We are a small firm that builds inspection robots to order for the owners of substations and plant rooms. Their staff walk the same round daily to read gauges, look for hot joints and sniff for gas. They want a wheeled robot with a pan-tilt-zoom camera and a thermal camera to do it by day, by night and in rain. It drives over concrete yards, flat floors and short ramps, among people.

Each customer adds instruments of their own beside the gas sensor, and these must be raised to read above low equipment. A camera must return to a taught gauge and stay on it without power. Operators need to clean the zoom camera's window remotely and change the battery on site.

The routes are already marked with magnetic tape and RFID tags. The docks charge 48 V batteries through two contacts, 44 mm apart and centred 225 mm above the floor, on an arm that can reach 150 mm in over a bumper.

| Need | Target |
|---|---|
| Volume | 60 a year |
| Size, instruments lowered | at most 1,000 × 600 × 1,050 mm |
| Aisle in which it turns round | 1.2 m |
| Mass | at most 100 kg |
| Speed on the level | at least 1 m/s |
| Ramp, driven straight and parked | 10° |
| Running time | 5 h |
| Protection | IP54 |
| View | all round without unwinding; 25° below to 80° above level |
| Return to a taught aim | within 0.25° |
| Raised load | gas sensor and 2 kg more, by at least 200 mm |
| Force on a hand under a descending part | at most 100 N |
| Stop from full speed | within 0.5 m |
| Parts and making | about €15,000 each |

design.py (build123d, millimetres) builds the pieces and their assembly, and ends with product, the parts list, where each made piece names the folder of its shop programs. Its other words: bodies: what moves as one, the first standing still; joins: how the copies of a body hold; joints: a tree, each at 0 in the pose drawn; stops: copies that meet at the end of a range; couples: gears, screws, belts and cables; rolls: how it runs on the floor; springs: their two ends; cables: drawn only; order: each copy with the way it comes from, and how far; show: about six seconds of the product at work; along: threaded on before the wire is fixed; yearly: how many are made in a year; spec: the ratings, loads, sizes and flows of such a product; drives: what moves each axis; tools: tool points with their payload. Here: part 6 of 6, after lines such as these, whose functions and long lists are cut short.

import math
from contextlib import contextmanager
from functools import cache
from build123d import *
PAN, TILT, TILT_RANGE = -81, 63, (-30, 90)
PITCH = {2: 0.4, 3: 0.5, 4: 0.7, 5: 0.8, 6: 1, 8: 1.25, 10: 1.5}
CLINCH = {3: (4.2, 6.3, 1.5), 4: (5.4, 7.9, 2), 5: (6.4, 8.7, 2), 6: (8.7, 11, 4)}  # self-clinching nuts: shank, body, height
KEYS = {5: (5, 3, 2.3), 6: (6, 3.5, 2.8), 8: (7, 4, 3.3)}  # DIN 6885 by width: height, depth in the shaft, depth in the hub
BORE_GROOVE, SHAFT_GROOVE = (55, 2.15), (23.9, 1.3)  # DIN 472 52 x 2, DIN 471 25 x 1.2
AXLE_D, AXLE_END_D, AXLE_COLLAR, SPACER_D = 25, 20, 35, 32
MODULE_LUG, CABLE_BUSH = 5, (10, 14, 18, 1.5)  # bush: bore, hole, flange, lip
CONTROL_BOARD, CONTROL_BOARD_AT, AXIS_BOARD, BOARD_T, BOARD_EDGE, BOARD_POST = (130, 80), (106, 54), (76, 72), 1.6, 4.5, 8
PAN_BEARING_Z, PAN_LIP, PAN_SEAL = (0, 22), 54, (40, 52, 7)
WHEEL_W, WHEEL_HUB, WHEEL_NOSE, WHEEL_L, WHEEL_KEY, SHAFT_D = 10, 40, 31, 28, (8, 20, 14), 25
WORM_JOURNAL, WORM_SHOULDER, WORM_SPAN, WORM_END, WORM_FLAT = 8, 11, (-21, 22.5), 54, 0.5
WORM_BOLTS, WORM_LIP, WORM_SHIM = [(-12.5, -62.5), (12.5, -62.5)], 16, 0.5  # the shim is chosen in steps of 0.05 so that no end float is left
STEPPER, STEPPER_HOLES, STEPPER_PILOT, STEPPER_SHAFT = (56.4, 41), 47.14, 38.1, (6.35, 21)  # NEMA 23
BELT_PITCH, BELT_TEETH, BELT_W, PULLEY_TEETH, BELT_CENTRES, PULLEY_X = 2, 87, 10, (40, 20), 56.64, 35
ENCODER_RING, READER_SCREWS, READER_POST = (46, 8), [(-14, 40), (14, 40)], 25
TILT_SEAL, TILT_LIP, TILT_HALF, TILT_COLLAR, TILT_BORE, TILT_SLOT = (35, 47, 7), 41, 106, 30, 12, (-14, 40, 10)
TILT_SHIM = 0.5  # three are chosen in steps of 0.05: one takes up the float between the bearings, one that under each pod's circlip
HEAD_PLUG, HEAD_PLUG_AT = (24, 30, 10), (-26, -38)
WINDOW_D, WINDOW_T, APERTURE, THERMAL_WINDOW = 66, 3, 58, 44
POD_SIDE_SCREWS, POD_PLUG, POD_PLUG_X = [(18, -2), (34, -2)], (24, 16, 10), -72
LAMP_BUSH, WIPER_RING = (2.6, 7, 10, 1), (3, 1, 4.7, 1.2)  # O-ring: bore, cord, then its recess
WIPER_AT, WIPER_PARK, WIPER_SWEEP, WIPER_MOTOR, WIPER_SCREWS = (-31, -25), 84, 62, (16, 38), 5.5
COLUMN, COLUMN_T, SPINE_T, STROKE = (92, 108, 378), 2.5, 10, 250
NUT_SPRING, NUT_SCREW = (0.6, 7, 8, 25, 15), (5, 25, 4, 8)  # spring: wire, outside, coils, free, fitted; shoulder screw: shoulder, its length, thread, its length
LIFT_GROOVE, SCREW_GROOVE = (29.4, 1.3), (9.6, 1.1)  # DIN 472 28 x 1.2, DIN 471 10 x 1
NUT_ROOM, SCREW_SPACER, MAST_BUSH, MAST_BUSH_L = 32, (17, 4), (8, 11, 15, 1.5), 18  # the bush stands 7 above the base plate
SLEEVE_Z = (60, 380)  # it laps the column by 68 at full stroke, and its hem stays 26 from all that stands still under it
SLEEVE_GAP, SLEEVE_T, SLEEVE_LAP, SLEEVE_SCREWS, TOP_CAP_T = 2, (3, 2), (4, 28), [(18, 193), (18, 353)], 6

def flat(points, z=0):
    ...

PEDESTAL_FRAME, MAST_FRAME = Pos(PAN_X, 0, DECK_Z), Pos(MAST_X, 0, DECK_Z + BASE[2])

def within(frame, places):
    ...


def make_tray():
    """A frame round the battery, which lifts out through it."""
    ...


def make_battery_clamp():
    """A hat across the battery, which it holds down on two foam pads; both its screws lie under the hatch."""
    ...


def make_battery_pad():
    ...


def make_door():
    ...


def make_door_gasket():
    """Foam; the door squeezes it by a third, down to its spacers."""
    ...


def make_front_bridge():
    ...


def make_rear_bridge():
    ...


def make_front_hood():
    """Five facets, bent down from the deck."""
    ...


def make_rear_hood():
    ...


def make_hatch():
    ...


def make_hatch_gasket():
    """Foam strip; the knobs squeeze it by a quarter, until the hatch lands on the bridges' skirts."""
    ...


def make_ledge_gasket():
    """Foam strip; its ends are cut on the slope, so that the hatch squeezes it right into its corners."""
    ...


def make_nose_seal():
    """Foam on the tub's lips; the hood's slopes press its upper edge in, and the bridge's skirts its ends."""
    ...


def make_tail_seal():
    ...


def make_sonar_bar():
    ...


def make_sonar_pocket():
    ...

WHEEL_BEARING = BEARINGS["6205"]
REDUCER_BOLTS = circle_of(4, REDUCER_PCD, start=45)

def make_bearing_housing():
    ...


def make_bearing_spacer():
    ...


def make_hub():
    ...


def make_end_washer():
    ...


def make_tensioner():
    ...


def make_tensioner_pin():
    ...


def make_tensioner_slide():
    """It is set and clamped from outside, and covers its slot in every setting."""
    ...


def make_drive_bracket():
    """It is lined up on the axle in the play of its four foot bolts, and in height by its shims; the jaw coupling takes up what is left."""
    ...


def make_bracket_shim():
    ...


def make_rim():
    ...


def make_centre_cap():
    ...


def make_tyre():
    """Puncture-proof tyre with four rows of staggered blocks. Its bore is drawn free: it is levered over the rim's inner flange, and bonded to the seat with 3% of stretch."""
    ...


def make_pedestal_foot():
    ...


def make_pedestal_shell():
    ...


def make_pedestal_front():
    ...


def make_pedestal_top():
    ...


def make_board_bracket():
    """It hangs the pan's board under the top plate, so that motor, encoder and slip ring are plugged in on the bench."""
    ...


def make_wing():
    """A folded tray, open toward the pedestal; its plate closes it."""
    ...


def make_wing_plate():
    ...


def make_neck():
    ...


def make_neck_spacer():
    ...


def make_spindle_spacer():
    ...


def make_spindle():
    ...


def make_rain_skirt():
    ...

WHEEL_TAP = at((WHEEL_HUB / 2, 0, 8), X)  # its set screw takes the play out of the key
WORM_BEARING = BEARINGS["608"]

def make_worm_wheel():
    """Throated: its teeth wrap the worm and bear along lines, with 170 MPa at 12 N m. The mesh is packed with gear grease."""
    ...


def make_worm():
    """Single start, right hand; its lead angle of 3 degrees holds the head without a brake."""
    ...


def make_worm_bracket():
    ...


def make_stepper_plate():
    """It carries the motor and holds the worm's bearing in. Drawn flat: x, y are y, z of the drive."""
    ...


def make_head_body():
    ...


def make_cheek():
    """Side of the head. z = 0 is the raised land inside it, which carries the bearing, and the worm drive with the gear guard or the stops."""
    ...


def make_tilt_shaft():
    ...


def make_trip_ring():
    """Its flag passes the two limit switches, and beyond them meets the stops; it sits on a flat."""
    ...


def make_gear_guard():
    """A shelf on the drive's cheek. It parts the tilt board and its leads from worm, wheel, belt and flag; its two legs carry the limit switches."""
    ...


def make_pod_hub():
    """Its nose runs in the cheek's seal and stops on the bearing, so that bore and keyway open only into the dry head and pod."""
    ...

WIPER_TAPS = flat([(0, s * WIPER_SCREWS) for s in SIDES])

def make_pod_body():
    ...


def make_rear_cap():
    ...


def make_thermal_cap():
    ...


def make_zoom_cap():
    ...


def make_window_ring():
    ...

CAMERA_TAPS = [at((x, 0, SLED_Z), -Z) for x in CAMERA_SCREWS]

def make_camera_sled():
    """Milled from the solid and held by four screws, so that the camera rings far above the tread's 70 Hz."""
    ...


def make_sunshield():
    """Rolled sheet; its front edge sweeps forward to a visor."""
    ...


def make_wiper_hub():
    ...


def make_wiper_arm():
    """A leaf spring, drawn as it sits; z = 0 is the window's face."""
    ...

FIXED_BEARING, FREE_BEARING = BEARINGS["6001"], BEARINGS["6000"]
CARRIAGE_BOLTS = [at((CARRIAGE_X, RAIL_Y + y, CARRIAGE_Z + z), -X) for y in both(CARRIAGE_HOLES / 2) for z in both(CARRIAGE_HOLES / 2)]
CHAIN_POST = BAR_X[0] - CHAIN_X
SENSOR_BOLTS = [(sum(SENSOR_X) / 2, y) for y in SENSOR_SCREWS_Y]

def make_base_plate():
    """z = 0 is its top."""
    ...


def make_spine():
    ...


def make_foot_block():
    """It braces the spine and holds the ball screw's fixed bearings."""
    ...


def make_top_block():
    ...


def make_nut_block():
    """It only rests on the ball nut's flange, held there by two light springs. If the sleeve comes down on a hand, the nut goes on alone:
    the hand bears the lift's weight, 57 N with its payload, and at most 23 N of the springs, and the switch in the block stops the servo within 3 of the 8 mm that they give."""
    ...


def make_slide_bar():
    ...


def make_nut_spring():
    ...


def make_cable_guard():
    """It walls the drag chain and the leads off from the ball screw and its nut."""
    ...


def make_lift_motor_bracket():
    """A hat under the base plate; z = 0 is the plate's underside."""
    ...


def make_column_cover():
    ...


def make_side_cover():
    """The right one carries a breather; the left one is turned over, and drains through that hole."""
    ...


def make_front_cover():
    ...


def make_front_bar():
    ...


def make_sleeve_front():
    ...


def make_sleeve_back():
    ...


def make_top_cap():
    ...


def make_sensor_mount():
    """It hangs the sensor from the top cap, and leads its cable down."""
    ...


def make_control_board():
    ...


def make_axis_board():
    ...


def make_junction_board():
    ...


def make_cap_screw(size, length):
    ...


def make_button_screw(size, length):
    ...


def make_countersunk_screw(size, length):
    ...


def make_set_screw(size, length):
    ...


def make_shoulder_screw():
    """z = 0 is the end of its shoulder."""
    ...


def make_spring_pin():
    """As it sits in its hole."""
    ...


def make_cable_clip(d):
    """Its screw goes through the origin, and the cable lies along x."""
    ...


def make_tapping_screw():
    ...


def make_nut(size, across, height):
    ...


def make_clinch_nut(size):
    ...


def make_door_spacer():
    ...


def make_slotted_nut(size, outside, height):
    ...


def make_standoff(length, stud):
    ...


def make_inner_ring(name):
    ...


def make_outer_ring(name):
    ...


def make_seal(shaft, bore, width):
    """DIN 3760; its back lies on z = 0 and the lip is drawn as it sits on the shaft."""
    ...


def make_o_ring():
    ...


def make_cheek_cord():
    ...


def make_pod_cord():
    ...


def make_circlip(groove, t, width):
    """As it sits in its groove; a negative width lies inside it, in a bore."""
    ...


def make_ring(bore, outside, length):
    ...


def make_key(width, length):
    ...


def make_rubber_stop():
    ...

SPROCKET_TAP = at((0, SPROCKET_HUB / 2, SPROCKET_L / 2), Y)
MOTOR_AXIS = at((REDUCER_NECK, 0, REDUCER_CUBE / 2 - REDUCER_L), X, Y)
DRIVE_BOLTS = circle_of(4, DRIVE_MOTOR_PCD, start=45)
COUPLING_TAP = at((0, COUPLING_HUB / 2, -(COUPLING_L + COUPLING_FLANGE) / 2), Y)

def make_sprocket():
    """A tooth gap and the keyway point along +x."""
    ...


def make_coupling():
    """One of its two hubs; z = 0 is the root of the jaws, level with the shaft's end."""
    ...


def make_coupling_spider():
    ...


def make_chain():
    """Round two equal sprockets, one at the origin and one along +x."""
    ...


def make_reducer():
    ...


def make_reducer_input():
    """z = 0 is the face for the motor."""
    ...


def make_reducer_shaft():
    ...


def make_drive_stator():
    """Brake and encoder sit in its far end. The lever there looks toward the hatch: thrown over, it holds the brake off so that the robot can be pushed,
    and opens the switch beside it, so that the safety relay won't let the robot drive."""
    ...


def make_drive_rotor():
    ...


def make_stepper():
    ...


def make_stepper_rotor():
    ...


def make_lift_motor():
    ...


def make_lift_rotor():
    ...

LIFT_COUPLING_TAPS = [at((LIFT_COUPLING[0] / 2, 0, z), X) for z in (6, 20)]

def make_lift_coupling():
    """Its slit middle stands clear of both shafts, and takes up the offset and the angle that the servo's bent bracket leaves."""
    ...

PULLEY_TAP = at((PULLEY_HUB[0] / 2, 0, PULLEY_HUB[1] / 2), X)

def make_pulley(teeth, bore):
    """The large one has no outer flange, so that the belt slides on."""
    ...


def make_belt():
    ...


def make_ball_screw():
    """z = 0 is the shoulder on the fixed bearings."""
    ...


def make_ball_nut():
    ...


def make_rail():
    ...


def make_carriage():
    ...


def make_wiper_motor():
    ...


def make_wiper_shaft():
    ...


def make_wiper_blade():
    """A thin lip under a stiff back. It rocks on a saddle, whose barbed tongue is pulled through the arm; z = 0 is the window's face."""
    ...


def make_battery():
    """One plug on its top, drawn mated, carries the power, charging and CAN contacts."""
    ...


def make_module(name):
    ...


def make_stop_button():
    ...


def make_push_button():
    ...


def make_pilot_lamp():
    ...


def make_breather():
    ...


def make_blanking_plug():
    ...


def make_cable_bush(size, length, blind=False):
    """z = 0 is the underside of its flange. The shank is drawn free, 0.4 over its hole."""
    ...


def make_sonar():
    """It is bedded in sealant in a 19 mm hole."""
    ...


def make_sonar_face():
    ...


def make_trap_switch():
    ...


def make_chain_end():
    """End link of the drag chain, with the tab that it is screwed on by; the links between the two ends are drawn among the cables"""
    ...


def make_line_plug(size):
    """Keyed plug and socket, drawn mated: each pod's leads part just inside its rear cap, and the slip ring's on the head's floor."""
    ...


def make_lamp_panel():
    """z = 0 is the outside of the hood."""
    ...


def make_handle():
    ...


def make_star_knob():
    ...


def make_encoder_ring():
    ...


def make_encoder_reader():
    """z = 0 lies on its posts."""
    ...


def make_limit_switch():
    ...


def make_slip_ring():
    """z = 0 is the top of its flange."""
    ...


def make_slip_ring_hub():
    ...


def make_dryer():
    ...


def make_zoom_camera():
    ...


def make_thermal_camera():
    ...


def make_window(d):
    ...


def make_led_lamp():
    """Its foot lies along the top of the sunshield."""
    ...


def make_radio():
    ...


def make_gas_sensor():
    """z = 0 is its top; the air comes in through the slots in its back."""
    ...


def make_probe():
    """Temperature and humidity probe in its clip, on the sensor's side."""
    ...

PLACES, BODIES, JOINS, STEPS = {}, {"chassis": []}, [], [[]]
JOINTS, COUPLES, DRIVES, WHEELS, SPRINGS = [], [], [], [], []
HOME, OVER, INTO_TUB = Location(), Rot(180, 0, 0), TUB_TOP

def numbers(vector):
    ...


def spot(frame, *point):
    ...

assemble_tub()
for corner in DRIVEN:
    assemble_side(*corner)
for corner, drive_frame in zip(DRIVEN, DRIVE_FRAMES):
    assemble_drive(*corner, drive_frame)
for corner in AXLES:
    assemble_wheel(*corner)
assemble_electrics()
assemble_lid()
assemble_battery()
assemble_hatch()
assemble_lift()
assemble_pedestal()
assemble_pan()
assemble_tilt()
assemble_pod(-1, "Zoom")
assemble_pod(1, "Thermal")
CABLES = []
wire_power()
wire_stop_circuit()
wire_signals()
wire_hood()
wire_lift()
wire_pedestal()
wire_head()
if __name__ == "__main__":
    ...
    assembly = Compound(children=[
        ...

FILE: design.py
        *[place * make_bearing_spacer() for place in PLACES["Bearing spacer"]],  # Bearing spacer
        *[place * make_circlip(SHAFT_GROOVE[0], 1.2, 3) for place in PLACES["Shaft circlip 25"]],  # Shaft circlip 25
        *[place * make_bearing_housing() for place in PLACES["Bearing housing"]],  # Bearing housing
        *[place * make_circlip(BORE_GROOVE[0], 2, -4.7) for place in PLACES["Bore circlip 52"]],  # Bore circlip 52
        *[place * make_seal(AXLE_COLLAR, WHEEL_BEARING[1], 7) for place in PLACES["Axle seal"]],  # Axle seal
        *[place * make_key(6, 25) for place in PLACES["Key 6x25"]],  # Key 6x25
        *[place * make_key(8, 18) for place in PLACES["Key 8x18"]],  # Key 8x18
        *[place * make_hub() for place in PLACES["Hub"]],  # Hub
        *[place * make_end_washer() for place in PLACES["End washer"]],  # End washer
        *[place * make_sprocket() for place in PLACES["Sprocket"]],  # Sprocket
        *[place * make_key(6, 28) for place in PLACES["Key 6x28"]],  # Key 6x28
        *[place * make_chain() for place in PLACES["Chain"]],  # Chain
        *[place * make_tensioner_slide() for place in PLACES["Tensioner slide"]],  # Tensioner slide
        *[place * make_tensioner_pin() for place in PLACES["Tensioner pin"]],  # Tensioner pin
        *[place * make_tensioner() for place in PLACES["Tensioner"]],  # Tensioner
        *[place * make_circlip(SCREW_GROOVE[0], 1, 1.8) for place in PLACES["Shaft circlip 10"]],  # Shaft circlip 10
        *[place * make_drive_stator() for place in PLACES["Drive stator"]],  # Drive stator
        *[place * make_drive_rotor() for place in PLACES["Drive rotor"]],  # Drive rotor
        *[place * make_key(5, 20) for place in PLACES["Key 5x20"]],  # Key 5x20
        *[place * make_reducer_input() for place in PLACES["Reducer input"]],  # Reducer input
        *[place * make_reducer_shaft() for place in PLACES["Reducer shaft"]],  # Reducer shaft
        *[place * make_reducer() for place in PLACES["Reducer"]],  # Reducer
        *[place * make_drive_bracket() for place in PLACES["Drive bracket"]],  # Drive bracket
        *[place * make_bracket_shim() for place in PLACES["Bracket shim"]],  # Bracket shim
        *[place * make_coupling() for place in PLACES["Coupling"]],  # Coupling
        *[place * make_coupling_spider() for place in PLACES["Coupling spider"]],  # Coupling spider
        *[place * make_rim() for place in PLACES["Rim"]],  # Rim
        *[place * make_tyre() for place in PLACES["Tyre"]],  # Tyre
        *[place * make_centre_cap() for place in PLACES["Centre cap"]],  # Centre cap
        *[place * make_battery_pad() for place in PLACES["Battery pad"]],  # Battery pad
        *[place * make_battery() for place in PLACES["Battery"]],  # Battery
        *[place * make_battery_clamp() for place in PLACES["Battery clamp"]],  # Battery clamp
        *[place * make_tray() for place in PLACES["Tray"]],  # Tray
        *[place * make_cable_bush(CABLE_BUSH, 5) for place in PLACES["Cable bush"]],  # Cable bush
        *[place * make_module("Motor driver") for place in PLACES["Motor driver"]],  # Motor driver
        *[place * make_module("Computer") for place in PLACES["Computer"]],  # Computer
        *[place * make_module("Converter 24V") for place in PLACES["Converter 24V"]],  # Converter 24V
        *[place * make_module("Converter 12V") for place in PLACES["Converter 12V"]],  # Converter 12V
        *[place * make_module("Contactor") for place in PLACES["Contactor"]],  # Contactor
        *[place * make_module("Safety relay") for place in PLACES["Safety relay"]],  # Safety relay
        *[place * make_module("Fuse holder") for place in PLACES["Fuse holder"]],  # Fuse holder
        *[place * make_module("Branch fuses") for place in PLACES["Branch fuses"]],  # Branch fuses
        *[place * make_standoff(BOARD_POST, 4) for place in PLACES["Standoff M3x8"]],  # Standoff M3x8
        *[place * make_control_board() for place in PLACES["Control board"]],  # Control board
        *[place * make_junction_board() for place in PLACES["Junction board"]],  # Junction board
        *[place * make_door_gasket() for place in PLACES["Door gasket"]],  # Door gasket
        *[place * make_door_spacer() for place in PLACES["Door spacer"]],  # Door spacer
        *[place * make_door() for place in PLACES["Door"]],  # Door
        *[place * make_front_hood() for place in PLACES["Front hood"]],  # Front hood
        *[place * make_lamp_panel() for place in PLACES["Lamp panel"]],  # Lamp panel
        *[place * make_sonar_bar() for place in PLACES["Sonar bar"]],  # Sonar bar
        *[place * make_sonar_pocket() for place in PLACES["Sonar pocket"]],  # Sonar pocket
        *[place * make_sonar() for place in PLACES["Sonar"]],  # Sonar
        *[place * make_sonar_face() for place in PLACES["Sonar face"]],  # Sonar face
        *[place * make_front_bridge() for place in PLACES["Front bridge"]],  # Front bridge
        *[place * make_pilot_lamp() for place in PLACES["Pilot lamp"]],  # Pilot lamp
        *[place * make_nut(10, 13, 2.5) for place in PLACES["Panel nut M10"]],  # Panel nut M10
        *[place * make_rear_hood() for place in PLACES["Rear hood"]],  # Rear hood
        *[place * make_rear_bridge() for place in PLACES["Rear bridge"]],  # Rear bridge
        *[place * make_cable_bush(CABLE_BUSH, 10) for place in PLACES["Long cable bush"]],  # Long cable bush
        *[place * make_cable_bush(MAST_BUSH, MAST_BUSH_L) for place in PLACES["Mast bush"]],  # Mast bush
        *[place * make_stop_button() for place in PLACES["Stop button"]],  # Stop button
        *[place * make_nose_seal() for place in PLACES["Nose seal"]],  # Nose seal
        *[place * make_tail_seal() for place in PLACES["Tail seal"]],  # Tail seal
        *[place * make_handle() for place in PLACES["Handle"]],  # Handle
        *[place * make_hatch_gasket() for place in PLACES["Hatch gasket"]],  # Hatch gasket
        *[place * make_ledge_gasket() for place in PLACES["Ledge gasket"]],  # Ledge gasket
        *[place * make_hatch() for place in PLACES["Hatch"]],  # Hatch
        *[place * make_push_button() for place in PLACES["Push button"]],  # Push button
        *[place * make_star_knob() for place in PLACES["Star knob"]],  # Star knob
        *[place * make_ball_screw() for place in PLACES["Ball screw"]],  # Ball screw
        *[place * make_ball_nut() for place in PLACES["Ball nut"]],  # Ball nut

        *[place * make_nut_block() for place in PLACES["Nut block"]],  # Nut block
        *[place * make_trap_switch() for place in PLACES["Trap switch"]],  # Trap switch
        *[place * make_nut_spring() for place in PLACES["Nut spring"]],  # Nut spring
        *[place * make_shoulder_screw() for place in PLACES["Shoulder screw"]],  # Shoulder screw
        *[place * make_spine() for place in PLACES["Spine"]],  # Spine
        *[place * make_rail() for place in PLACES["Rail"]],  # Rail
        *[place * make_carriage() for place in PLACES["Carriage"]],  # Carriage
        *[place * make_limit_switch() for place in PLACES["Limit switch"]],  # Limit switch
        *[place * make_sleeve_front() for place in PLACES["Sleeve front"]],  # Sleeve front
        *[place * make_top_cap() for place in PLACES["Top cap"]],  # Top cap
        *[place * make_sleeve_back() for place in PLACES["Sleeve back"]],  # Sleeve back
        *[place * make_front_bar() for place in PLACES["Front bar"]],  # Front bar
        *[place * make_front_cover() for place in PLACES["Front cover"]],  # Front cover
        *[place * make_blanking_plug() for place in PLACES["Blanking plug"]],  # Blanking plug
        *[place * make_sensor_mount() for place in PLACES["Sensor mount"]],  # Sensor mount
        *[place * make_gas_sensor() for place in PLACES["Gas sensor"]],  # Gas sensor
        *[place * make_probe() for place in PLACES["Probe"]],  # Probe
        *[place * make_foot_block() for place in PLACES["Foot block"]],  # Foot block
        *[place * make_inner_ring("6001") for place in PLACES["Bearing 6001 inner ring"]],  # Bearing 6001 inner ring
        *[place * make_outer_ring("6001") for place in PLACES["Bearing 6001 outer ring"]],  # Bearing 6001 outer ring
        *[place * make_circlip(LIFT_GROOVE[0], 1.2, -2.9) for place in PLACES["Bore circlip 28"]],  # Bore circlip 28
        *[place * make_rubber_stop() for place in PLACES["Rubber stop"]],  # Rubber stop
        *[place * make_ring(FIXED_BEARING[0] + 0.1, *SCREW_SPACER) for place in PLACES["Ball screw spacer"]],  # Ball screw spacer
        *[place * make_slotted_nut(12, 22, 4) for place in PLACES["Ball screw nut"]],  # Ball screw nut
        *[place * make_base_plate() for place in PLACES["Base plate"]],  # Base plate
        *[place * make_top_block() for place in PLACES["Top block"]],  # Top block
        *[place * make_inner_ring("6000") for place in PLACES["Bearing 6000 inner ring"]],  # Bearing 6000 inner ring
        *[place * make_outer_ring("6000") for place in PLACES["Bearing 6000 outer ring"]],  # Bearing 6000 outer ring
        *[place * make_slide_bar() for place in PLACES["Slide bar"]],  # Slide bar
        *[place * make_cable_guard() for place in PLACES["Cable guard"]],  # Cable guard
        *[place * make_chain_end() for place in PLACES["Chain end"]],  # Chain end
        *[place * make_standoff(CHAIN_POST, 6) for place in PLACES["Standoff M3x12"]],  # Standoff M3x12
        *[place * make_cable_clip(2) for place in PLACES["Cable clip 2"]],  # Cable clip 2
        *[place * make_cable_clip(4) for place in PLACES["Cable clip 4"]],  # Cable clip 4
        *[place * make_cable_clip(6) for place in PLACES["Cable clip 6"]],  # Cable clip 6
        *[place * make_lift_coupling() for place in PLACES["Lift coupling"]],  # Lift coupling
        *[place * make_lift_motor_bracket() for place in PLACES["Lift motor bracket"]],  # Lift motor bracket
        *[place * make_lift_motor() for place in PLACES["Lift motor"]],  # Lift motor
        *[place * make_lift_rotor() for place in PLACES["Lift rotor"]],  # Lift rotor
        *[place * make_column_cover() for place in PLACES["Column cover"]],  # Column cover
        *[place * make_radio() for place in PLACES["Radio"]],  # Radio
        *[place * make_side_cover() for place in PLACES["Side cover"]],  # Side cover
        *[place * make_breather() for place in PLACES["Breather"]],  # Breather
        *[place * make_pedestal_foot() for place in PLACES["Pedestal foot"]],  # Pedestal foot
        *[place * make_pedestal_shell() for place in PLACES["Pedestal shell"]],  # Pedestal shell
        *[place * make_clinch_nut(5) for place in PLACES["Clinch nut M5"]],  # Clinch nut M5
        *[place * make_pedestal_front() for place in PLACES["Pedestal front"]],  # Pedestal front
        *[place * make_wing() for place in PLACES["Wing"]],  # Wing
        *[place * make_wing_plate() for place in PLACES["Wing plate"]],  # Wing plate
        *[place * make_axis_board() for place in PLACES["Axis board"]],  # Axis board
        *[place * make_neck() for place in PLACES["Neck"]],  # Neck
        *[place * make_inner_ring("7007") for place in PLACES["Bearing 7007 inner ring"]],  # Bearing 7007 inner ring
        *[place * make_outer_ring("7007") for place in PLACES["Bearing 7007 outer ring"]],  # Bearing 7007 outer ring
        *[place * make_neck_spacer() for place in PLACES["Neck spacer"]],  # Neck spacer
        *[place * make_seal(*PAN_SEAL) for place in PLACES["Pan seal"]],  # Pan seal
        *[place * make_pedestal_top() for place in PLACES["Pedestal top"]],  # Pedestal top
        *[place * make_spindle() for place in PLACES["Spindle"]],  # Spindle
        *[place * make_spindle_spacer() for place in PLACES["Spindle spacer"]],  # Spindle spacer
        *[place * make_key(8, 20) for place in PLACES["Key 8x20"]],  # Key 8x20
        *[place * make_worm_wheel() for place in PLACES["Worm wheel"]],  # Worm wheel
        *[place * make_encoder_ring() for place in PLACES["Encoder ring"]],  # Encoder ring
        *[place * make_slotted_nut(25, 38, 7) for place in PLACES["Spindle nut"]],  # Spindle nut
        *[place * make_worm_bracket() for place in PLACES["Worm bracket"]],  # Worm bracket
        *[place * make_spring_pin() for place in PLACES["Spring pin 4x10"]],  # Spring pin 4x10
        *[place * make_inner_ring("608") for place in PLACES["Bearing 608 inner ring"]],  # Bearing 608 inner ring
        *[place * make_outer_ring("608") for place in PLACES["Bearing 608 outer ring"]],  # Bearing 608 outer ring
        *[place * make_worm() for place in PLACES["Worm"]],  # Worm
        *[place * make_ring(WORM_LIP, WORM_BEARING[1] - 0.1, WORM_SHIM) for place in PLACES["Worm shim"]],  # Worm shim
        *[place * make_stepper_plate() for place in PLACES["Stepper plate"]],  # Stepper plate
        *[place * make_stepper() for place in PLACES["Stepper"]],  # Stepper
        *[place * make_stepper_rotor() for place in PLACES["Stepper rotor"]],  # Stepper rotor
        *[place * make_pulley(PULLEY_TEETH[0], WORM_JOURNAL) for place in PLACES["Worm pulley"]],  # Worm pulley
        *[place * make_pulley(PULLEY_TEETH[1], STEPPER_SHAFT[0]) for place in PLACES["Motor pulley"]],  # Motor pulley
        *[place * make_belt() for place in PLACES["Belt"]],  # Belt
        *[place * make_standoff(READER_POST, 6) for place in PLACES["Standoff M3x25"]],  # Standoff M3x25
        *[place * make_encoder_reader() for place in PLACES["Encoder reader"]],  # Encoder reader
        *[place * make_slip_ring() for place in PLACES["Slip ring"]],  # Slip ring
        *[place * make_slip_ring_hub() for place in PLACES["Slip ring hub"]],  # Slip ring hub
        *[place * make_rain_skirt() for place in PLACES["Rain skirt"]],  # Rain skirt
        *[place * make_head_body() for place in PLACES["Head body"]],  # Head body
        *[place * make_dryer() for place in PLACES["Dryer"]],  # Dryer
        *[place * make_line_plug(HEAD_PLUG) for place in PLACES["Head plug"]],  # Head plug
        *[place * make_tilt_shaft() for place in PLACES["Tilt shaft"]],  # Tilt shaft
        *[place * make_trip_ring() for place in PLACES["Trip ring"]],  # Trip ring
        *[place * make_ring(SHAFT_D + 0.1, TILT_COLLAR, TILT_SHIM) for place in PLACES["Tilt shim"]],  # Tilt shim
        *[place * make_gear_guard() for place in PLACES["Gear guard"]],  # Gear guard
        *[place * make_cheek() for place in PLACES["Cheek"]],  # Cheek
        *[place * make_inner_ring("6005") for place in PLACES["Bearing 6005 inner ring"]],  # Bearing 6005 inner ring
        *[place * make_outer_ring("6005") for place in PLACES["Bearing 6005 outer ring"]],  # Bearing 6005 outer ring
        *[place * make_seal(*TILT_SEAL) for place in PLACES["Tilt seal"]],  # Tilt seal
        *[place * make_cheek_cord() for place in PLACES["Cheek cord"]],  # Cheek cord
        *[place * make_board_bracket() for place in PLACES["Board bracket"]],  # Board bracket
        *[place * make_clinch_nut(3) for place in PLACES["Clinch nut M3"]],  # Clinch nut M3
        *[place * make_zoom_cap() for place in PLACES["Zoom cap"]],  # Zoom cap
        *[place * make_pod_cord() for place in PLACES["Pod cord"]],  # Pod cord
        *[place * make_window(WINDOW_D) for place in PLACES["Glass window"]],  # Glass window
        *[place * make_o_ring() for place in PLACES["Wiper O-ring"]],  # Wiper O-ring
        *[place * make_wiper_motor() for place in PLACES["Wiper motor"]],  # Wiper motor
        *[place * make_wiper_shaft() for place in PLACES["Wiper shaft"]],  # Wiper shaft
        *[place * make_wiper_hub() for place in PLACES["Wiper hub"]],  # Wiper hub
        *[place * make_wiper_arm() for place in PLACES["Wiper arm"]],  # Wiper arm
        *[place * make_wiper_blade() for place in PLACES["Wiper blade"]],  # Wiper blade
        *[place * make_camera_sled() for place in PLACES["Camera sled"]],  # Camera sled
        *[place * make_zoom_camera() for place in PLACES["Zoom camera"]],  # Zoom camera
        *[place * make_rear_cap() for place in PLACES["Rear cap"]],  # Rear cap
        *[place * make_pod_body() for place in PLACES["Pod body"]],  # Pod body
        *[place * make_pod_hub() for place in PLACES["Pod hub"]],  # Pod hub
        *[place * make_line_plug(POD_PLUG) for place in PLACES["Pod plug"]],  # Pod plug
        *[place * make_sunshield() for place in PLACES["Sunshield"]],  # Sunshield
        *[place * make_cable_bush(LAMP_BUSH, 10) for place in PLACES["Lamp bush"]],  # Lamp bush
        *[place * make_led_lamp() for place in PLACES["LED lamp"]],  # LED lamp
        *[place * make_thermal_cap() for place in PLACES["Thermal cap"]],  # Thermal cap
        *[place * make_window_ring() for place in PLACES["Window ring"]],  # Window ring
        *[place * make_window(THERMAL_WINDOW) for place in PLACES["Germanium window"]],  # Germanium window
        *[place * make_thermal_camera() for place in PLACES["Thermal camera"]],  # Thermal camera
        *[place * make_cable_bush(LAMP_BUSH, 10, blind=True) for place in PLACES["Blind bush"]],  # Blind bush
        *[place * make_button_screw(3, 12) for place in PLACES["Button screw M3x12"]],  # Button screw M3x12
        *[place * make_button_screw(3, 5) for place in PLACES["Button screw M3x5"]],  # Button screw M3x5
        *[place * make_button_screw(3, 6) for place in PLACES["Button screw M3x6"]],  # Button screw M3x6
        *[place * make_button_screw(3, 8) for place in PLACES["Button screw M3x8"]],  # Button screw M3x8
        *[place * make_button_screw(4, 10) for place in PLACES["Button screw M4x10"]],  # Button screw M4x10
        *[place * make_button_screw(4, 12) for place in PLACES["Button screw M4x12"]],  # Button screw M4x12
        *[place * make_button_screw(4, 16) for place in PLACES["Button screw M4x16"]],  # Button screw M4x16
        *[place * make_button_screw(4, 20) for place in PLACES["Button screw M4x20"]],  # Button screw M4x20
        *[place * make_button_screw(4, 6) for place in PLACES["Button screw M4x6"]],  # Button screw M4x6
        *[place * make_button_screw(4, 8) for place in PLACES["Button screw M4x8"]],  # Button screw M4x8
        *[place * make_button_screw(6, 8) for place in PLACES["Button screw M6x8"]],  # Button screw M6x8
        *[place * make_button_screw(8, 16) for place in PLACES["Button screw M8x16"]],  # Button screw M8x16
        *[place * make_button_screw(8, 25) for place in PLACES["Button screw M8x25"]],  # Button screw M8x25
        *[place * make_cap_screw(2, 6) for place in PLACES["Cap screw M2x6"]],  # Cap screw M2x6
        *[place * make_cap_screw(3, 12) for place in PLACES["Cap screw M3x12"]],  # Cap screw M3x12
        *[place * make_cap_screw(3, 16) for place in PLACES["Cap screw M3x16"]],  # Cap screw M3x16
        *[place * make_cap_screw(4, 10) for place in PLACES["Cap screw M4x10"]],  # Cap screw M4x10
        *[place * make_cap_screw(4, 12) for place in PLACES["Cap screw M4x12"]],  # Cap screw M4x12
        *[place * make_cap_screw(4, 16) for place in PLACES["Cap screw M4x16"]],  # Cap screw M4x16
        *[place * make_cap_screw(4, 20) for place in PLACES["Cap screw M4x20"]],  # Cap screw M4x20
        *[place * make_cap_screw(4, 30) for place in PLACES["Cap screw M4x30"]],  # Cap screw M4x30
        *[place * make_cap_screw(4, 8) for place in PLACES["Cap screw M4x8"]],  # Cap screw M4x8
        *[place * make_cap_screw(5, 12) for place in PLACES["Cap screw M5x12"]],  # Cap screw M5x12
        *[place * make_cap_screw(5, 16) for place in PLACES["Cap screw M5x16"]],  # Cap screw M5x16
        *[place * make_cap_screw(5, 20) for place in PLACES["Cap screw M5x20"]],  # Cap screw M5x20
        *[place * make_cap_screw(6, 16) for place in PLACES["Cap screw M6x16"]],  # Cap screw M6x16
        *[place * make_cap_screw(8, 16) for place in PLACES["Cap screw M8x16"]],  # Cap screw M8x16
        *[place * make_cap_screw(8, 20) for place in PLACES["Cap screw M8x20"]],  # Cap screw M8x20
        *[place * make_countersunk_screw(3, 10) for place in PLACES["Countersunk screw M3x10"]],  # Countersunk screw M3x10
        *[place * make_countersunk_screw(4, 10) for place in PLACES["Countersunk screw M4x10"]],  # Countersunk screw M4x10
        *[place * make_countersunk_screw(4, 16) for place in PLACES["Countersunk screw M4x16"]],  # Countersunk screw M4x16
        *[place * make_countersunk_screw(4, 30) for place in PLACES["Countersunk screw M4x30"]],  # Countersunk screw M4x30
        *[place * make_countersunk_screw(5, 16) for place in PLACES["Countersunk screw M5x16"]],  # Countersunk screw M5x16
        *[place * make_countersunk_screw(5, 20) for place in PLACES["Countersunk screw M5x20"]],  # Countersunk screw M5x20
        *[place * make_countersunk_screw(5, 45) for place in PLACES["Countersunk screw M5x45"]],  # Countersunk screw M5x45
        *[place * make_countersunk_screw(6, 12) for place in PLACES["Countersunk screw M6x12"]],  # Countersunk screw M6x12
        *[place * make_countersunk_screw(6, 16) for place in PLACES["Countersunk screw M6x16"]],  # Countersunk screw M6x16
        *[place * make_countersunk_screw(6, 20) for place in PLACES["Countersunk screw M6x20"]],  # Countersunk screw M6x20
        *[place * make_set_screw(3, 6) for place in PLACES["Set screw M3x6"]],  # Set screw M3x6
        *[place * make_set_screw(3, 5) for place in PLACES["Set screw M3x5"]],  # Set screw M3x5
        *[place * make_set_screw(4, 12) for place in PLACES["Set screw M4x12"]],  # Set screw M4x12
        *[place * make_set_screw(4, 5) for place in PLACES["Set screw M4x5"]],  # Set screw M4x5
        *[place * make_set_screw(4, 6) for place in PLACES["Set screw M4x6"]],  # Set screw M4x6
        *[place * make_set_screw(4, 8) for place in PLACES["Set screw M4x8"]],  # Set screw M4x8
        *[place * make_set_screw(6, 10) for place in PLACES["Set screw M6x10"]],  # Set screw M6x10
        *[place * make_set_screw(6, 12) for place in PLACES["Set screw M6x12"]],  # Set screw M6x12
        *[place * make_tapping_screw() for place in PLACES["Tapping screw 2.9x9.5"]],  # Tapping screw 2.9x9.5
    ])

STEEL, SHEET, ALLOY, EXTRUDED = "mild steel S235", "aluminium 5052-H32", "aluminium 6061-T6", "aluminium 6063-T6"
BLACK, BLUE, GREY = "#17181b paint", "#4f86c6 paint", "#c3c8c8 paint"
MADE = {
    (STEEL, BLACK): ["Tub floor", "Left side", "Right side", "Axle plate", "Rear axle plate", "Drive bed", "Rear drive bed", "Cradle wall", "Cross wall", "Front doubler", "Rear doubler", "Door"],
    (STEEL, "zinc steel"): ["Drive bracket", "End washer", "Trip ring", "Lift motor bracket"],
    ("steel C45", "nickel"): ["Axle", "Idler axle"],
    ("steel C45", "steel"): ["Bearing spacer", "Tensioner pin", "Neck spacer", "Spindle spacer"],
    ("aluminium 7075-T6", "aluminium"): ["Hub"],
    ("alloy steel 42CrMo4", "bright steel"): ["Worm"],
    ("stainless steel 304", "stainless steel"): ["Bracket shim"],
    ("spring steel", "steel"): ["Nut spring"],
    ("stainless steel 303", "stainless steel"): ["Spindle", "Tilt shaft"],
    ("stainless spring steel 301", "blackened steel"): ["Wiper arm"],
    (SHEET, BLUE): ["Front hood", "Rear hood", "Hatch"],
    (SHEET, GREY): ["Pedestal foot", "Pedestal shell", "Pedestal front", "Wing", "Wing plate", "Sunshield"],
    (SHEET, BLACK): ["Front shelf", "Rear shelf", "Shelf gusset", "Front edge rail", "Rear edge rail", "Front bridge", "Rear bridge", "Column cover", "Sleeve front", "Sleeve back", "Top cap"],
    (SHEET, "aluminium"): ["Tray", "Battery clamp", "Board bracket", "Gear guard", "Cable guard", "Stepper plate", "Tensioner slide"],
    (ALLOY, GREY): ["Pedestal top", "Neck", "Cheek", "Rear cap", "Thermal cap", "Zoom cap", "Base plate"],
    (ALLOY, BLACK): ["Spine", "Side cover", "Front cover", "Front bar", "Sensor mount"],
    (ALLOY, "black anodised aluminium"): ["Pod hub", "Wiper hub"],
    (ALLOY, "aluminium"): ["Bearing housing", "Rain skirt", "Window ring", "Worm bracket", "Camera sled", "Foot block", "Top block", "Nut block", "Slide bar"],
    (EXTRUDED, GREY): ["Head body", "Pod body"],
    ("aluminium A356", "#c4c9cf paint"): ["Rim"],
    (ALLOY, "#c4c9cf paint"): ["Centre cap"],
    ("acetal (POM)", "white plastic"): ["Tensioner"],
    ("resin", "black plastic"): ["Sonar bar", "Sonar pocket"],
    ("foam", "black foam"): ["Battery pad", "Hatch gasket", "Ledge gasket", "Door gasket", "Nose seal", "Tail seal"],
    ("FR4", "green"): ["Control board", "Axis board", "Junction board"]}
SCREWS = {"Cap screw": "ISO4762", "Button screw": "ISO7380", "Countersunk screw": "ISO10642", "Set screw": "ISO4026", "Tapping screw": "TAPPING"}


def threads(places, size, length, pitch=None, male=False):
    return [{"male": male, "d": size, "pitch": pitch or PITCH[size], "from": numbers(p.position), "to": numbers(spot(p, 0, 0, -length))} for p in places]


def unit(name, material, finish, grams, *listed, **more):
    return {"bought": name, "material": material, "finish": finish, "grams": grams, **({"threads": sum(listed, [])} if listed else {}), **more}


REDUCER_NAME, MOTOR_NAME = "right-angle planetary reducer 40:1, size 80", "brushless motor 60 mm, 48 V 400 W, 3000 rpm, 1.27 N m, with encoder and 0.5 N m brake with hand release and release switch"
STEPPER_NAME, SERVO = "two-phase stepper motor 57 mm, 41 long, 0.55 N m, 24 V 2 A", "servo motor 40 mm, 48 V 100 W, with driver, brake and encoder, safe stop and direction inhibit inputs"
BALL_SCREW, GUIDE = "ball screw and nut 16 x 5, 7.6 kN", "profile rail and carriage 15, standard, 330 long, 11.4 kN"
WIPER_NAME, SLIP_RING_NAME = "servo gear motor 16 mm, 12 V 2 W, 20 rpm, with driver and angle sensor", "capsule slip ring 22 mm, 24 ways: 14 of 2 A, and two screened 100 Mbit Ethernet channels of 5"
SONAR_NAME, DOCK_NAME, SENSOR_NAME = "ultrasonic range sensor 12 V 0.3 W, RS-485, for a 19 mm hole, IP67", "sprung charging contact block, 2 poles, 60 V 20 A", "gas, smoke and climate sensor 24 V 3 W, RS-485"
EDGE_NAME = "safety edge 22 high, 32 deep, 12 mm overtravel, 500 long, 24 V, bonded"
BOUGHT = {
    "Tyre": unit("puncture-proof polyurethane tyre 300 x 70, block tread, for bonding", "rubber", "#26272a rubber", 1500),
    "Front safety edge": unit(EDGE_NAME, "rubber", "#2b2d31 rubber", 280),
    "Rear safety edge": unit(EDGE_NAME, "rubber", "#2b2d31 rubber", 280),
    "Reducer": unit(REDUCER_NAME, "aluminium", "aluminium", 2600, threads(REDUCER_BOLTS, 6, 12), threads(within(MOTOR_AXIS, DRIVE_BOLTS), 5, 14)),
    "Reducer shaft": unit(REDUCER_NAME, "steel", "steel", 330), "Reducer input": unit(REDUCER_NAME, "steel", "steel", 110),
    "Drive stator": unit(MOTOR_NAME, "aluminium", "black paint", 1400), "Drive rotor": unit(MOTOR_NAME, "steel", "steel", 280),
    "Sprocket": unit("sprocket 08B-1, 19 teeth, bore 20, keyway 6", "steel C45", "steel", 480, threads([SPROCKET_TAP], 6, 15)),
    "Chain": unit("roller chain 08B-1, simplex, 76 pitches", "steel", "grey steel", 670),
    "Coupling": unit("jaw coupling hub, size 24, steel, bore 20, keyway 6", "steel", "blackened steel", 335, threads([COUPLING_TAP], 6, 10)),
    "Coupling spider": unit("spider for jaw coupling, size 24, 98 Shore A, 60 N m, 120 N m peak", "TPU", "red plastic", 16),
    "Worm wheel": unit("worm wheel, throated, module 1, 60 teeth, for a single-start worm of 18, CuSn12, bore 25, keyway 8", "phosphor bronze", "bronze", 325, threads([WHEEL_TAP], 4, 4.2)),
    "Worm shim": unit("shim ring DIN 988 16 x 22 x 0.5", "steel", "steel", 0.7),
    "Ball screw spacer": unit("spacer ring 12 x 17 x 4, steel", "steel", "steel", 3.5),
    "Pod plug": unit("keyed wire-to-wire plug and socket, 10 ways, 3 A, on an adhesive mount", "pa6", "black plastic", 5),
    "Head plug": unit("keyed wire-to-wire plug and socket, 18 ways, 3 A, on an adhesive mount", "pa6", "black plastic", 8),
    "Scanner": unit("obstacle laser scanner 24 V 4 W, range 4 m, two self-testing field outputs, 70 ms, IP65", "abs", "black plastic", 150),
    "Trap switch": unit("inductive proximity switch 4 mm, smooth barrel, 10 to 30 V, PNP, range 1.5 mm", "stainless steel", "stainless steel", 3),
    "Chain end": unit("drag chain 10 x 12, bend radius 18, 210 long, with two end links", "pa6", "black plastic", 10),
    **{f"Cable clip {d}": unit(f"cable clip {d} mm for an M3 screw", "pa6", "black plastic", 0.4) for d in (2, 4, 6)},
    "Shoulder screw": unit("shoulder screw 5 x 25, M4", "steel", "blackened steel", 6, threads([HOME], *NUT_SCREW[2:], male=True)),
    "Spring pin 4x10": unit("slotted spring pin ISO 8752 4 x 10", "spring steel", "blackened spring steel", 0.6),
    "Tilt shim": unit("shim ring 25 x 30 x 0.5", "steel", "steel", 0.8),
    "Washer M8": {"bought": "ISO7089 M8", "finish": "zinc steel"},
    "Track sensor": unit("magnetic track sensor with RFID reader, 12 V 1.5 W, RS-485, range 80 mm, IP67", "abs", "black plastic", 200),
    "Axle seal": unit("rotary shaft seal 35 x 52 x 7, type AS with dust lip, nbr", "rubber", "black rubber", 14),
    "Pan seal": unit("rotary shaft seal 40 x 52 x 7, type A, nbr", "rubber", "black rubber", 11),
    "Tilt seal": unit("rotary shaft seal 35 x 47 x 7, type A, nbr", "rubber", "black rubber", 10),
    "Shaft circlip 25": unit("shaft circlip DIN 471 25 x 1.2, groove 23.9 x 1.3", "spring steel", "blackened spring steel", 2, flexible=True),
    "Shaft circlip 10": unit("shaft circlip DIN 471 10 x 1, groove 9.6 x 1.1", "spring steel", "blackened spring steel", 0.3, flexible=True),
    "Bore circlip 52": unit("bore circlip DIN 472 52 x 2, groove 55 x 2.15", "spring steel", "blackened spring steel", 9, flexible=True),
    "Bore circlip 28": unit("bore circlip DIN 472 28 x 1.2, groove 29.4 x 1.3", "spring steel", "blackened spring steel", 2, flexible=True),
    **{f"Clinch nut M{size}": {"bought": f"CLINCH M{size}"} for size in CLINCH},
    "Door spacer": unit("round spacer M4 x 2, bore 4.3, outside 8, aluminium", "aluminium", "aluminium", 0.2),
    "Cheek cord": unit("round sealing cord 1.5, EPDM, joined endless, 587 round", "rubber", "black rubber", 1.2),
    "Pod cord": unit("round sealing cord 1.5, EPDM, joined endless, 366 round", "rubber", "black rubber", 0.8),
    "Nyloc nut M8": {"bought": "ISO7040 M8"}, "Wiper O-ring": {"bought": "ORING 3x1"}, "Rubber stop": {"bought": "FOOT 8x4"}, "Cable gland": {"bought": "GLAND M12"},
    "Cable bush": unit("push-in cable bush, bore 10, hole 14, 5 long", "rubber", "black rubber", 0.8),
    "Long cable bush": unit("push-in cable bush, bore 10, hole 14, 10 long", "rubber", "black rubber", 1.2),
    "Mast bush": unit("push-in cable bush, bore 8, hole 11, 18 long", "rubber", "black rubber", 1.3),
    "Lamp bush": unit("push-in cable bush, bore 2.6, hole 7, 10 long", "rubber", "black rubber", 0.5),
    "Blind bush": unit("push-in blind plug, hole 7, 10 long", "rubber", "black rubber", 0.6),
    "Panel nut M10": unit("hex lock nut M10x1, 13 across flats, 2.5 high", "brass", "nickel", 1.5, threads([OVER], 10, 2.5, 1)),
    "Panel nut M12": unit("hex lock nut M12x1.5, 15 across flats, 2.8 high", "brass", "nickel", 2, threads([OVER], 12, 2.8, 1.5)),
    "Panel nut M22": unit("hex lock nut M22x1.5, 27 across flats, 5 high", "pa6", "black plastic", 2, threads([OVER], 22, 5, 1.5)),
    "Spindle nut": unit("slotted lock nut KM5, M25x1.5, self-locking", "steel", "steel", 28, threads([OVER], 25, 7, 1.5)),
    "Ball screw nut": unit("slotted lock nut KM1, M12x1, self-locking", "steel", "steel", 7, threads([OVER], 12, 4, 1)),
    "Standoff M3x8": unit("male-female hexagon standoff M3 x 8 + 4, brass", "brass", "brass", 1.6, threads([HOME], 3, 4, male=True), threads([Pos(0, 0, BOARD_POST)], 3, 6)),
    "Standoff M3x12": unit("male-female hexagon standoff M3 x 12 + 6, brass", "brass", "brass", 2.6, threads([HOME], 3, 6, male=True), threads([Pos(0, 0, CHAIN_POST)], 3, 6)),
    "Standoff M3x25": unit("male-female hexagon standoff M3 x 25 + 6, brass", "brass", "brass", 5.5, threads([HOME], 3, 6, male=True), threads([Pos(0, 0, READER_POST)], 3, 6)),
    "Battery": unit("LiFePO4 battery 48 V 20 Ah with protection board, balancer, thermistor, shunt gauge on CAN, lifting strap, and a fused, sensed charging port with blocking diode", "steel", "#35506e paint", 10500),
    "Motor driver": unit("brushless motor driver 48 V 15 A, 30 A peak, CAN, brake output, safe stop input, encoder repeat", "aluminium", "black anodised aluminium", 300),
    "Computer": unit("fanless computer 12 V 25 W with Ethernet switch and inertial unit", "aluminium", "aluminium", 650),
    "Converter 24V": unit("DC converter 48 V to 24 V 6 A", "aluminium", "aluminium", 170),
    "Converter 12V": unit("DC converter 48 V to 12 V 6 A", "aluminium", "aluminium", 170),
    "Contactor": unit("DC contactor 60 V 100 A, coil 24 V", "pa6", "black plastic", 200),
    "Safety relay": unit("configurable safety relay, eight two-channel inputs, with speed and direction monitor for two axes, six instant outputs, 20 ms, and three delayed contacts 6 A, 24 V 3 W", "pa6", "yellow plastic", 130),
    "Fuse holder": unit("fuse holder with fuse 58 V 40 A", "pa6", "black plastic", 40),
    "Branch fuses": unit("fuse holder, two ways, with fuses 58 V 7.5 A and 10 A", "pa6", "black plastic", 25),
    "Isolator": unit("battery isolator switch 60 V 50 A, 22 mm, with panel gasket, IP65", "pa6", "red plastic", 90, threads([OVER], 22, 9, 1.5, True)),
    "Stop button": unit("one-piece emergency stop switch 22 mm, latching mushroom, 2 NC, IP65", "pa6", "red plastic", 50, threads([HOME], 22, 14, 1.5, True)),
    "Push button": unit("push button 22 mm, flush, 1 NO, 24 V, IP65", "pa6", "black plastic", 25, threads([HOME], 22, 14, 1.5, True)),
    "Pilot lamp": unit("panel indicator lamp 10 mm, LED, 24 V DC", "brass", "dark grey steel", 6, threads([HOME], 10, 10, 1, True)),
    "Lamp panel": unit("LED light panel 70 x 22, 24 V 1 W, with adhesive flange", "pc", "#dfe9f2 plastic", 18),
    "Vent": unit("membrane vent M12x1.5", "pa6", "black plastic", 3, threads([HOME], 12, 8, 1.5, True)),
    "Breather": unit("capped breather M5, nickel-plated", "brass", "nickel", 8, threads([HOME], 5, 4, male=True)),
    "Blanking plug": unit("screw plug M6 x 4", "stainless steel", "stainless steel", 3.5, threads([HOME], 6, 4, male=True)),
    "Dock block": unit(DOCK_NAME, "acetal", "black plastic", 100), "Dock contacts": unit(DOCK_NAME, "copper", "copper", 50),
    "Sonar": unit(SONAR_NAME, "abs", "black plastic", 10), "Sonar face": unit(SONAR_NAME, "aluminium", "#d8d8d0 paint", 3),
    "Handle": unit("bow handle, stainless steel, holes 100 apart", "stainless steel", "chrome", 92),
    "Star knob": unit("star knob 32, M6x12 stud, DIN 6336", "pa6, glass-filled", "black plastic", 15, threads([HOME], 6, 12, male=True)),
    "Stepper": unit(STEPPER_NAME, "steel", "black paint", 410), "Stepper rotor": unit(STEPPER_NAME, "steel", "steel", 62),
    "Worm pulley": unit("timing pulley GT2, 40 teeth, 10 mm belt, bore 8", "aluminium", "aluminium", 19, threads([PULLEY_TAP], 3, 5)),
    "Motor pulley": unit("timing pulley GT2, 20 teeth, 10 mm belt, bore 6.35", "aluminium", "aluminium", 8, threads([PULLEY_TAP], 3, 5.8)),
    "Belt": unit("timing belt round-tooth 2 mm, 10 wide, endless, 174 long, 87 teeth", "rubber", "black rubber", 2.2, flexible=True),
    "Encoder ring": unit("magnetic scale ring 46, bore 25, absolute", "steel", "grey steel", 65),
    "Encoder reader": unit("magnetic encoder reader, absolute, 16 bit, 5 V", "pa6", "black plastic", 10),
    "Limit switch": unit("flat inductive limit switch 10 to 30 V, NPN, range 6 mm on all metals", "pa6", "orange plastic", 8),
    "Slip ring": unit(SLIP_RING_NAME, "abs", "black plastic", 18), "Slip ring hub": unit(SLIP_RING_NAME, "abs", "black plastic", 12),
    "Dryer": unit("desiccant cartridge with breather, M10", "aluminium", "#c3c8c8 paint", 30, threads([HOME], 10, 9, male=True)),
    "Zoom camera": unit("block camera 1080p, 30x zoom, 12 V 5 W", "steel", "black paint", 300, threads(CAMERA_TAPS, 3, 5)),
    "Thermal camera": unit("thermal camera 640 x 480, autofocus, 12 V 4 W", "aluminium", "black paint", 330, threads(CAMERA_TAPS, 3, 5)),
    "Glass window": unit("optical glass window 66 x 3", "glass", "clear", 26), "Germanium window": unit("germanium window 44 x 3, coated", "glass", "#4a4a50 paint", 24),
    "LED lamp": unit("LED spot lamp 12 V 6 W on a foot, IP66", "aluminium", GREY, 220),
    "Wiper motor": unit(WIPER_NAME, "steel", "steel", 32, threads(WIPER_TAPS, 2, 4)), "Wiper shaft": unit(WIPER_NAME, "steel", "steel", 1),
    "Wiper blade": unit("wiper blade, 46 long, with a stiffened back and a barbed saddle", "rubber", "black rubber", 0.8),
    "Ball screw": unit(BALL_SCREW, "bearing steel", "bright steel", 500, threads([Pos(0, 0, -15)], 12, 21, 1, True)), "Ball nut": unit(BALL_SCREW, "bearing steel", "grey steel", 220),
    "Rail": unit(GUIDE, "bearing steel", "bright steel", 480), "Carriage": unit(GUIDE, "bearing steel", "grey steel", 180, threads(CARRIAGE_BOLTS, 4, 5)),
    "Lift motor": unit(SERVO, "aluminium", "black paint", 460), "Lift rotor": unit(SERVO, "steel", "steel", 190),
    "Lift coupling": unit("slit beam coupling 20 x 26, bores 8 and 10, 1 N m, for 0.2 mm of offset and 2 degrees", "aluminium", "aluminium", 17, threads(LIFT_COUPLING_TAPS, 4, 5)),
    "Radio": unit("Wi-Fi radio with built-in antenna, 12 V 4 W, IP66", "abs", "black plastic", 90),
    "Gas sensor": unit(SENSOR_NAME, "abs", "#17181b plastic", 650, threads(flat(SENSOR_BOLTS), 5, 12)), "Probe": unit(SENSOR_NAME, "stainless steel", "stainless steel", 9)}


def piece(name):
    kind, _, size = name.rpartition(" ")
    for (material, finish), names in MADE.items():
        if name in names:
            return {"folder": name.lower().replace(" ", "_"), "material": material, "finish": finish, **({"flexible": True} if name == "Wiper arm" else {})}
    if kind in SCREWS:
        return {"bought": f"{SCREWS[kind]} {size}", **({"finish": "zinc steel"} if size.startswith("M8") else {})}
    if kind == "Key":
        width, length = map(int, size.split("x"))
        return unit(f"parallel key DIN6885 A {width} x {KEYS[width][0]} x {length}, steel C45", "steel C45", "steel", round(width * KEYS[width][0] * length / 140, 1))
    if name.startswith("Bearing 7007"):
        return unit("angular contact ball bearing 7007, 35 x 62 x 14", "bearing steel", "bright steel", 75)
    return {"bought": f"BEARING {name.split()[1]}"} if name.startswith("Bearing") else BOUGHT[name]


product = {
    "name": "Wheeled inspection robot",
    "yearly": 60,
    "pieces": {name: piece(name) for name in PLACES},
    "bodies": BODIES,
    "joins": JOINS,
    "joints": sorted(JOINTS, key=lambda joint: ("chassis", "pan", "tilt").index(joint["on"])),
    "stops": [{"joint": "lift", "at": 0, "between": ["Slide bar-1", "Rubber stop-1"]}, {"joint": "lift", "at": STROKE, "between": ["Nut block-1", "Rubber stop-2"]}],
    "couples": COUPLES,
    "springs": SPRINGS,
    "drives": DRIVES,
    "rolls": {"along": [1, 0, 0], "wheels": WHEELS},
    "tools": [{"on": "Top cap-1", "at": numbers(spot(MAST_FRAME, 0, 0, SLEEVE_Z[1] + TOP_CAP_T)), "payload_kg": 2}],
    "cables": CABLES,
    "order": STEPS[0],
    "show": [{"move": {"roll": 500}, "seconds": 1.5},
             {"move": {"pan": -PAN, "tilt": -TILT}, "seconds": 2},
             {"move": {"lift": STROKE, "pan": 70 - PAN, "tilt": TILT_RANGE[0] - TILT, "wiper": WIPER_SWEEP}, "seconds": 2.5},
             {"move": {"lift": 0, "pan": 0, "tilt": 0, "wiper": 0, "roll": 0}, "seconds": 3}],
    "spec": {"size": [890, 520, 920], "grams": 80000,
             "volts": 48, "ip": 54, "run_hours": 5}}
